Subject: Gripper forks for our tool magazines

Hello,

We rebuild machining centres and need a new gripper fork for their tool magazines. One sits in each pocket, mouth outward, and stores one tool holder by its gripper groove, leaving the taper free. It is a wear part. We need 300 a year in lots of 50, and aim to pay €40 each, with any tooling paid off in the first year.

The holders are HSK-A63 (ISO 12164): flange 63 mm; 60° groove, 6.75 wide at the mouth and 3.75 at the root, root diameter 55, centre 18 below the flange face. Tools weigh up to 6 kg and hang upright, with the centre of mass up to 120 mm below the groove. The machine pushes them in sideways with at most 150 N and pulls them out the same way, with force to spare.

A stored tool must sit without play, even after weeks. It must lean no more than 0.5° when the magazine indexes at 5 m/s², and stay in against a pull of twice its weight. Expect coolant, oil, chips, 5 to 40 °C and 50,000 changes.

The carrier stays. Its two guide plates are 35.5 mm apart, centred on the groove, and cut back to a 98 mm wide U around the tool. Between them stands a post, 15 mm wide from 36 to 50 behind the tool's axis, then 14 with a round back centred at 59.5. A back wall stands at 86.5. The upper plate lifts off. You have 135 mm of width, movement included, and 30 ahead of the axis. The 90 mm spindle nose comes down to the flange face; stay 1.5 mm clear of it. The magazine drive allows 200 g a fork.

You have milling, turning, sheet metal and printing in house, I believe, and buy in mouldings, castings, springs and standard parts.

Regards

## Design

**What a stored tool does to the fork**

All positions are from the tool's axis, at the groove's mid-plane.

- Weight: 6 kg is about 60 N, or 30 N a jaw. It hangs on groove flanks that slope 30°, so it also wedges each jaw outward with 30 × tan 30° = 17 N without friction, and 12 to 13.5 N at friction 0.15 to 0.10.
- Indexing: 6 × 5 = 30 N sideways. Acting 120 mm below the groove, it tilts the tool with 3.6 Nm.
- Pull toward the mouth: 2 × 6 × 9.81 = 118 N.
- Entry: a 63 mm flange must get past something narrower than itself, for at most 150 N.

The fork therefore has to open, close behind the flange and keep squeezing for weeks.

**How to hold a holder that arrives sideways**

| Layout | For | Against |
|---|---|---|
| Two hinged jaws and a spring | Grip does not fade | Two jaws, two pivots and a spring to make and fit for €40; chips reach the pivots |
| Rigid fork with a sprung latch | Stiff | The mouth must stay over 63 mm wide, so the latch alone takes 118 N and all the play |
| One-piece fork that flexes | One piece, no joints | Grip depends on a material that creeps |

I take the one-piece fork. Price and chips decide it, and creep becomes the problem to manage.

**Where it should bend**

A plain C would bend in its back wall, about 43 mm behind the axis. The noses sit 16.4 mm in front of the axis, and each must open 5 mm. The jaw would then turn atan(5/59.8) = 4.8°, in a section 21 mm deep.

I move the hinge back into a U-shaped loop whose crown is centred 76.4 mm behind the axis. The same 5 mm now takes 3.1°, in legs 14.25 to 14.75 mm deep. For the same bending length that is less than half the strain. The slot inside the U is also where the carrier's post goes.

The U has an outer wall of 4.25 mm and an inner one of 5.5 to 6 mm, with a channel between them. The channel is 9 mm deep from one face only. Cut right through, it would leave two leaves; bending independently, they have (4.25³ + 5.5³)/14.25³, about a twelfth of the solid leg's stiffness. With the floor left in, the channel lies near the middle of the bending section, costs about 1% of the leg's stiffness and saves about 5 g. The price is a groove that collects chips.

**Material: soft enough to open, light enough for the drive**

UHMW-PE slides on steel, shrugs off coolant and oil, and is tough in a crash. Its modulus is about 700 MPa and its yield about 20 MPa. Acetal is the real rival, as it creeps less. But this fork is 163/0.93 = 175 cm³, which is 247 g in acetal. It would have to lose 33 cm³ to reach 200 g, and thinning the loops to suit acetal's stiffness saves only about half of that.

**Ribs that squeeze, tongues that keep it upright**

Only the ribs touch a seated holder.

- Their 60° flanks stand 1 mm inside the groove's at the holder's sides, so a seated holder keeps each jaw sprung by 1 mm.
- Each jaw's arc is centred 1 mm past the middle, so the seat is round once the holder is in.
- The seat wall then stands 1.25 mm clear of the flange.
- Each rib ends in a flat tongue 3.65 mm thick, in the groove's 3.75 mm root slot and 0.25 mm short of its bottom. Its play over about 37 mm of length allows 0.1/37, or 0.15° of lean. A 3.5 mm tongue would leave more room for chips but allow 0.39°, which with the play between the guide plates makes 0.65°, over the 0.5° you allow.

I estimate 38 N/mm at the seat, so the grip is 38 N a jaw against the 17 N that the weight wedges outward.

**A throat that lets go at the right force**

The throat is 55.5 mm between the walls and 47.5 mm between the ribs. Each jaw wraps 27° past the seat's centre. To pass the flange, the walls must stand 32.75 mm from the axis, so each jaw opens 32.75 − 27.75 = 5 mm. The lead-in slopes 30° and the noses are round, so the holder can wedge its way in and out.

At an estimated 24 N/mm, full spread takes 120 N a jaw. The leg where the crown begins sees 120 × (59.5 + 16.4) = 9,100 N·mm. On 14.75 × 35 mm that is 7.2 MPa as a straight beam; I estimate 12.3 MPa inside the curve, or 12.3/700 = 1.8% strain. A narrower throat would hold better and strain the loops more.

**Sitting in the carrier**

- The rims, loops and pegs are 35 mm thick and slide between the plates with 0.5 mm in all.
- The slot is 15.5 mm wide, then 14.5 at its round end, and hooks over the post with 0.25 mm a side. The post's flat sides keep the mouth facing outward. The post takes the pull on the centreline, well inboard of the noses, which turns the jaws inward and helps them hold. The back wall takes the push.
- Each face of the jaws is recessed 2 mm, 97 mm wide and open to the front. This clears the spindle nose whichever way up the fork is fitted, and leaves a raised rim to slide on each guide plate.
- Thin arms, 15 mm thick with low beads, carry a 12.5 mm peg each, 40.5 mm either side and 68 mm back. The loops alone would support the rear over ±22 mm. The pegs have domed ends because they slide about 2 mm as the jaws open.

**Cutting it from plate**

A mould would have to come out of 300 × €40 = €12,000 along with the pieces themselves, and UHMW-PE hardly flows in one. Milling needs no such outlay.

| Piece or stage | Material and process | What it asks of the shape |
|---|---|---|
| Gripper fork, 1 | UHMW-PE, milled from 40 mm plate | 2.5 mm comes off each face |
| Outline | 8 mm end mill, a share from each side | Slot, notch and tip corners of 4.5 mm radius or more |
| Rib flanks | 120° chamfer mill, one flank from each side | Both rib tips cut from one zero |
| Channel | 4 mm cutter, first side | At least 4.5 mm wide, round ends |
| Edges, pegs, recess | Corner-rounding and ball cutters | 1 mm edges, 5 mm domes, 2 mm coves |

As modelled, nothing is bought but plate.

**Fitting one**

1. Take out the tool, lift the upper guide plate and remove the old fork.
2. Clean the carrier, hook the crown over the post and refit the plate.
3. Snap in a holder by hand and feel for play.
4. Run one slow tool change.

**Check against the brief**

| Target | Verdict |
|---|---|
| 300 a year, lots of 50 | Met: milled, no mould |
| €40 | Not costed; plate stock and two set-ups serve it, but the two springs add parts and fitting, and the price with both must be worked out before release |
| HSK-A63 groove | Met by the sizes above |
| Push-in up to 150 N | To be tested; estimate 83 to 130 N without the jaw spring called for below, which adds to it |
| No play, even after weeks | Missed in the carrier: the fork can shift up to 0.75 mm and turn at least 0.5/23.5 = 1.2° on the post. In the groove, met when new and at rest by estimate: 38 N a jaw against 17 from the weight. Missed when indexing, which adds 30/2 = 15 N to one jaw and a 3.6 Nm tilt that can wedge it open until the tongues bear. Relaxed to about 14 N it holds only narrowly, dry and at rest; missed when indexing or oiled, when the tool may sink 0.05 mm onto the tongues. The fork must be sprung against the post so that it neither shifts nor turns when the magazine indexes; any push on the slot's sides opens the jaws, so the jaw spring called for below must make up for it |
| Lean up to 0.5° at 5 m/s² | Missed when fully relaxed, oiled and at 40 °C: good by estimate for only about 3 m/s², beyond which the tool can swing out. The play alone stays within the limit: 0.1/37 in the groove plus 0.5/109 between the plates gives 0.42°. At 5 °C the fork is about 35 × 15 × 0.0002 = 0.1 mm thinner and each tongue 0.01 mm, which makes it 0.49° and leaves almost nothing for the plastic to give, or for milling tolerance. The fork must be made thicker, as far as the plates allow at 40 °C, and the lean must still be measured cold |
| Holds 118 N | Estimate 123 N at friction 0.15, but 97 N at the low end of dry friction and 78 N oiled: missed there |
| 50,000 changes | To be tested; 12.3 MPa is high for repeated flexing, so the loops must be slimmed as the jaw spring takes over the closing, and their stress checked against the plate's fatigue data before the trial |
| Coolant, oil, chips, 5 to 40 °C | Material met, good to about 82 °C; grip as above. Chips not shown: each tongue has only 0.05 mm a face to spare, so the cycling trial must include them |
| Plates, post, back wall | Met: 0.5 mm between the plates, 0.25 mm each side of the post, 0.5 mm at the wall |
| 135 mm wide, 30 mm ahead | Met: 108 mm free, about 118 mm spread; about 23.3 mm ahead |
| 1.5 mm from the spindle nose | Met: 18 − 15.5 = 2.5 mm |
| 200 g | Met as modelled: 163 g, which leaves 37 g for both springs |

The weak spot is the relaxed, oily fork. More spring would cure it but raise a strain that is already high. So a preloaded steel spring, which does not creep, must close the jaws, with loops and lead-in matched to it, to hold an oiled tool against 118 N and at 5 m/s² yet let it in with at most 150 N. The first piece so changed gets two trials: cycling among chips, with its throat measured, and weeks at 40 °C with an oiled 6 kg tool in it, which must then stay in at 5 m/s² and against 118 N. Both start and end by measuring the push-in force with a dry holder at 5 °C, where the plastic is stiffest. In service the ribs need a weekly wipe, and the channel, which the guide plates cover, a clean whenever the fork is out. The fork is replaced after a crash, when a loop cracks, or when the throat has opened by 1 mm.

The model that follows has neither spring yet. Both hold up its release: without the jaw spring a 6 kg tool can fly out of the magazine, and without the one against the post it sits looser than you allow.

design.py (build123d, millimetres) builds the pieces and their assembly, and ends with product, the parts list, where each made piece names the folder of its shop programs. Its other words: order: each copy with the way it comes from, and how far; show: about six seconds of the product at work; stands: false if it is held, hung or bolted down; mounted: what a wall, door or bench holds; part_of: the larger machine; limbs: a latch, tab or flap that bends as part of its piece; yearly: how many are made in a year; spec: the ratings, loads, sizes and flows of such a product.

FILE: design.py
from math import acos, asin, atan2, cos, degrees, radians, sin, tan

from build123d import *


# The origin is the centre of the seat, in the middle plane; the mouth opens toward -y.
THICK = 35  # sets the spring force
EDGE_R = 1
CORNER_R = 1.5

# Seat and ribs: flange and gripper groove of HSK-A63 (DIN 69893)
FLANGE_D = 63
GROOVE_D = 55
GROOVE_W = 6.75
GROOVE_ANGLE = 60
PRELOAD = 1  # each rib's flanks are cut so far inside the groove's: a seated holder keeps the loops sprung
RELIEF = 1.25  # the seat wall stands clear of a seated holder, so that only the ribs bear
TONGUE_T = 3.65  # the rib's flat tip lies in the groove's 3.75 root slot and keeps the holder from tilting
TONGUE_GAP = 0.25  # to the groove's root
SEAT_R = FLANGE_D / 2 + RELIEF
RIB_R = GROOVE_D / 2 + TONGUE_GAP
RIB_ROOT = GROOVE_W + 2 * RELIEF * tan(radians(GROOVE_ANGLE / 2))  # width at the seat wall
RIB_THROAT = 47.5
RIB_NOSE_R = 12  # the tongue runs out along it
RIB_END_Y = -23

# Jaws
JAW_R = 54
TOE_IN = 1.5
THROAT = 55.5  # between the walls; it sets the force that pulls a holder out
NOSE_R = 3
LEAD_IN = 30
TIP_Y = -22
RIM_END_R = 2.5  # each rim ends in a round that stands out of the jaw's tip
RIM_END_TURN = 10
TIP_SLANT = 5
HEEL_SLANT = 30
NOTCH_R = 5.25
NOTCH_Y = 44.5

# Recess in each face, which leaves the rims and the loops standing
RECESS_R = 48.5
RECESS_DEPTH = 2
RECESS_SLOPE = 60
COVE_R = 2

# Centre slot
SLOT_W = 15.5
SLOT_END_W = 14.5
STEP_Y = 51
STEP_LENGTH = 2.5
FLARE_Y = 34
FLARE = 22
BLEND_R = 4.5

# Spring loops
INNER_R = 13.25
INNER_Y = 59.5
CHANNEL_W = 4.5
CHANNEL_Y = 37.5
CHANNEL_DEPTH = 9  # the solid floor makes one stiff spring of both loops
OUTER_WALL = 4.25
OUTER_Y = 64

# Side arms
ARM_T = 15
ARM_X = 52.5
ARM_TAPER = 14.5
ARM_TIP_R = 6
KNEE_R = 20
PEG_D = 12.5
PEG_AT = Vector(40.5, 68)
DOME_R = 5
BEAD_T = 17.5  # thickness over both beads
BEAD_W = 2.5
BEAD_LENGTH = 17

SEAT_AT = Vector(-PRELOAD, 0)
OUTER_R = INNER_R + CHANNEL_W + OUTER_WALL
CHANNEL_X = INNER_R + CHANNEL_W / 2
BEAD_X = BEAD_W / 2 - ARM_TIP_R
NOTCH_AT = Vector(OUTER_R + NOTCH_R, NOTCH_Y)
# The arm's inner edge is the tangent from its tip to the notch.
ARM_SPAN = PEG_AT - NOTCH_AT
ARM_LEAN = degrees(atan2(ARM_SPAN.X, ARM_SPAN.Y) - asin((ARM_TIP_R + NOTCH_R) / ARM_SPAN.length))
# A jaw wraps so far past the seat's centre, and swings so far about the crown to let the flange pass.
WRAP = degrees(acos((THROAT / 2 + PRELOAD + NOSE_R) / (SEAT_R + NOSE_R)))
CROWN_Y = (INNER_Y + SLOT_END_W / 2 + OUTER_Y + OUTER_R) / 2
SWING = round(degrees(atan2(SEAT_R - THROAT / 2, CROWN_Y + (SEAT_R + NOSE_R) * sin(radians(WRAP)))), 2)
SEATED = round(degrees(atan2(PRELOAD, CROWN_Y)), 2)  # what is left of the swing round a seated holder


def polar(radius, angle):
    return Vector(radius * cos(radians(angle)), radius * sin(radians(angle)))


def corners(shape, *points):
    """The vertices nearest to the points."""
    return [shape.vertices().sort_by_distance(p)[0] for p in points]


def mouth_plan(radius, throat, nose_r):
    """Right half of the room between the jaws: a seat of that radius, nose, lead-in and centre slot."""
    wrap = degrees(acos((throat / 2 + PRELOAD + nose_r) / (radius + nose_r)))
    nose_at = SEAT_AT + polar(radius + nose_r, -wrap)
    flare = Vector(SLOT_W / 2, FLARE_Y)
    step = (SLOT_W / 2, STEP_Y), (SLOT_END_W / 2, STEP_Y + STEP_LENGTH)
    with BuildSketch() as plan:
        with BuildLine():
            seat = CenterArc(SEAT_AT, radius, -wrap, 90 + wrap)
            nose = CenterArc(nose_at, nose_r, 180 - wrap, wrap + LEAD_IN)
            lead = PolarLine(nose @ 1, radius / 2, LEAD_IN - 90)
            Polyline(lead @ 1, (SEAT_AT.X, (lead @ 1).Y), seat @ 1)
        make_face()
        with BuildLine():
            crown = CenterArc((0, INNER_Y), SLOT_END_W / 2, 0, 90)
            Polyline(crown @ 1, (0, 0), flare + polar(SLOT_W, FLARE - 90), flare, *step, crown @ 0)
        make_face()
        fillet(corners(plan, (SLOT_W, radius), flare, *step), BLEND_R)
    return plan.sketch


def channel_plan():
    """The channel between the two spring loops."""
    with BuildSketch() as plan:
        with BuildLine():
            inner = CenterArc((0, INNER_Y), INNER_R, 0, 90)
            outer = CenterArc((0, OUTER_Y), INNER_R + CHANNEL_W, 0, 90)
            end = CenterArc((CHANNEL_X, CHANNEL_Y), CHANNEL_W / 2, 180, 180)
            Line(inner @ 0, end @ 0)
            Line(end @ 1, outer @ 0)
            mirror(about=Plane.YZ)
        make_face()
    return plan.sketch


def body_plan():
    """Both jaws and the loops that join them."""
    mouth = mouth_plan(SEAT_R, THROAT, NOSE_R)
    with BuildSketch() as plan:
        with BuildLine():
            crown = CenterArc((0, OUTER_Y), OUTER_R, 0, 90)
            notch = CenterArc(NOTCH_AT, NOTCH_R, 180, 90 + HEEL_SLANT)
            Line(crown @ 0, notch @ 0)
            heel = IntersectingLine(notch @ 1, notch % 1, CenterArc((0, 0), JAW_R, 0, 90, mode=Mode.PRIVATE))
            back = RadiusArc(heel @ 1, polar(JAW_R, -TOE_IN), JAW_R)
            side = PolarLine(back @ 1, (back @ 1).Y - TIP_Y - RIM_END_R, -90 - TOE_IN)
            end = JernArc(side @ 1, side % 1, RIM_END_R, TOE_IN - 90 - RIM_END_TURN)
            blend = JernArc(end @ 1, end % 1, BLEND_R, RIM_END_TURN + TIP_SLANT)
            tip = PolarLine(blend @ 1, (blend @ 1).X / cos(radians(TIP_SLANT)), 180 + TIP_SLANT)
            Line(tip @ 1, crown @ 1)
        make_face()
        add(mouth, mode=Mode.SUBTRACT)
        fillet(corners(plan, heel @ 1, (SEAT_R, TIP_Y)), CORNER_R)
        mirror(about=Plane.YZ)
    return plan.sketch


def seat_line():
    """The wall that carries the right rib, from the centre slot to the jaw's tip."""
    edges = body_plan().edges().filter_by_position(Axis.X, 0, SEAT_R + EDGE_R)
    return Wire(edges.filter_by_position(Axis.Y, -SEAT_R, SEAT_R))


def rib_plan():
    """The right rib, rooted in its jaw."""
    mouth = mouth_plan(RIB_R, RIB_THROAT, RIB_NOSE_R)
    with BuildSketch() as plan:
        with Locations((0, RIB_END_Y)):
            Rectangle(SEAT_R + EDGE_R, FLARE_Y - RIB_END_Y, align=(Align.MIN, Align.MIN))
        add(mouth, mode=Mode.SUBTRACT)
        fillet(plan.vertices().group_by(Axis.Y)[0].sort_by(Axis.X)[0], CORNER_R)
    return plan.sketch


def arm_plan():
    """The right arm, rooted in its jaw."""
    with BuildSketch() as plan:
        with BuildLine():
            tip = CenterArc(PEG_AT, ARM_TIP_R, ARM_TAPER, 180 - ARM_LEAN - ARM_TAPER)
            notch = CenterArc(NOTCH_AT, NOTCH_R, -90, 90 - ARM_LEAN)
            Line(tip @ 1, notch @ 1)
            knee = tip @ 0 + polar((ARM_X - (tip @ 0).X) / sin(radians(ARM_TAPER)), ARM_TAPER - 90)
            Polyline(notch @ 0, (RECESS_R, 0), (ARM_X, 0), knee, tip @ 0)
        make_face()
        fillet(corners(plan, knee), KNEE_R)
    return plan.sketch


def bead_plan():
    """The stiffening bead that runs from the right peg along the arm's inner edge."""
    with BuildSketch() as plan:
        Circle(ARM_TIP_R)
        with Locations((BEAD_X, -BEAD_LENGTH / 2)):
            SlotCenterToCenter(BEAD_LENGTH, BEAD_W, rotation=90)
        fillet(corners(plan, (0, -ARM_TIP_R)), BEAD_W)
    return Pos(PEG_AT) * Rot(Z=-ARM_LEAN) * plan.sketch


def peg_plan():
    """The right peg."""
    with BuildSketch() as plan, Locations(PEG_AT):
        Circle(PEG_D / 2)
    return plan.sketch


def half_body():
    """Upper half of the jaws and loops."""
    plan = body_plan()
    with BuildPart() as body:
        Cylinder(2 * JAW_R, THICK / 2, align=(Align.CENTER, Align.CENTER, Align.MIN))
        with BuildSketch(Plane.XY.offset(THICK / 2 - RECESS_DEPTH)):
            SlotCenterPoint((0, TIP_Y), (0, 0), 2 * RECESS_R)
        extrude(amount=RECESS_DEPTH, taper=RECESS_SLOPE - 90, mode=Mode.SUBTRACT)
        fillet(body.faces().filter_by(Plane.XY).sort_by(Axis.Z)[1].edges(), COVE_R)
        fillet(body.faces().sort_by(Axis.Z)[-1].inner_wires()[0].edges(), CORNER_R)
        extrude(plan, THICK, mode=Mode.INTERSECT)
        fillet(wall_tops(body.part), EDGE_R)
    return body.part


def wall_tops(half):
    """The upper edges of the walls that rise from the middle plane."""
    walls = half.faces().filter_by(lambda f: f.bounding_box().min.Z < EDGE_R)
    return walls.edges().filter_by(lambda e: e.bounding_box().min.Z > EDGE_R)


def half_rib():
    """Upper half of the right rib."""
    plan, path = rib_plan(), seat_line()
    apex = RIB_ROOT / 2 / tan(radians(GROOVE_ANGLE / 2))
    with BuildPart() as rib:
        with BuildSketch(Plane(path @ 0, x_dir=(0, 0, 1), z_dir=path % 0)):
            Polygon((0, apex), (0, -EDGE_R), (RIB_ROOT / 2, 0), align=None)
        sweep(path=path)
        extrude(plan, TONGUE_T / 2)
        extrude(plan, THICK, mode=Mode.INTERSECT)
    return rib.part


def half_pad(plan, thickness, radius):
    """Upper half of a flat feature with a rounded edge."""
    with BuildPart() as pad:
        extrude(plan, thickness / 2)
        fillet(pad.edges().group_by(Axis.Z)[-1], radius)
    return pad.part


def make_gripper_fork():
    floor = THICK / 2 - CHANNEL_DEPTH
    channel = Pos(Z=floor) * channel_plan()
    with BuildPart() as fork:
        add(half_pad(arm_plan(), ARM_T, EDGE_R))
        add(half_pad(bead_plan(), BEAD_T, EDGE_R))
        add(half_pad(peg_plan(), THICK, DOME_R))
        add(half_rib())
        mirror(about=Plane.YZ)
        add(half_body())
        mirror(about=Plane.XY)
        extrude(channel, THICK, mode=Mode.SUBTRACT)
        fillet(fork.edges(Select.NEW).filter_by(lambda e: e.bounding_box().min.Z > floor + EDGE_R), EDGE_R)
    return fork.part


if __name__ == "__main__":
    assembly = Compound(children=[
        Location((0, 0, THICK / 2)) * make_gripper_fork(),  # Gripper fork-1
    ])

product = {
    "name": "Tool changer gripper fork",
    "yearly": 300,
    # In use the crown hooks over the carrier's post. Rims and pegs slide between its two guide plates,
    # which take the tool's weight and leave the jaws free to spread
    "part_of": "tool magazine of a machining centre",
    "stands": False,
    "mounted": ["Gripper fork-1"],
    "pieces": {"Gripper fork": {"folder": "gripper_fork", "material": "UHMW-PE", "finish": "white plastic"}},
    "limbs": [
        {"name": name, "of": "Gripper fork-1", "at": [side * SLOT_END_W / 2, CROWN_Y, 0], "axis": [0, 0, side], "range": [0, SWING],
         "box": [[x, -SEAT_R, -THICK], [x + 2 * JAW_R, 2 * JAW_R, THICK]]}
        for name, side, x in (("left jaw", -1, -2 * JAW_R - SLOT_END_W / 2), ("right jaw", 1, SLOT_END_W / 2))
    ],
    "order": [{"put": ["Gripper fork-1"]}],
    # The jaws spread as a holder goes in, stay sprung on it, and spread again as it leaves
    "show": [
        {"move": {"left jaw": angle, "right jaw": angle}, "seconds": seconds}
        for angle, seconds in ((SWING, 2), (SEATED, 1), (SWING, 2), (0, 1))
    ],
    "spec": {
        "size": [2 * JAW_R, 109, THICK],
        "grams": 163,
        "mates": [["Gripper fork-1", "HSK-A63 gripper groove"]],
        # A tool of 6 kg hangs on the upper flanks of the ribs; the noses keep it in against twice its weight.
        "loads": [
            {"on": "Gripper fork-1", "newtons": newtons, "way": way, "at": [side * at.X, at.Y, (THICK + GROOVE_W) / 2]}
            for newtons, way, at in ((30, [0, 0, -1], SEAT_AT + polar(FLANGE_D / 2, 0)),
                                     (60, [0, -1, 0], SEAT_AT + polar(FLANGE_D / 2, -WRAP)))
            for side in (-1, 1)
        ],
    },
}
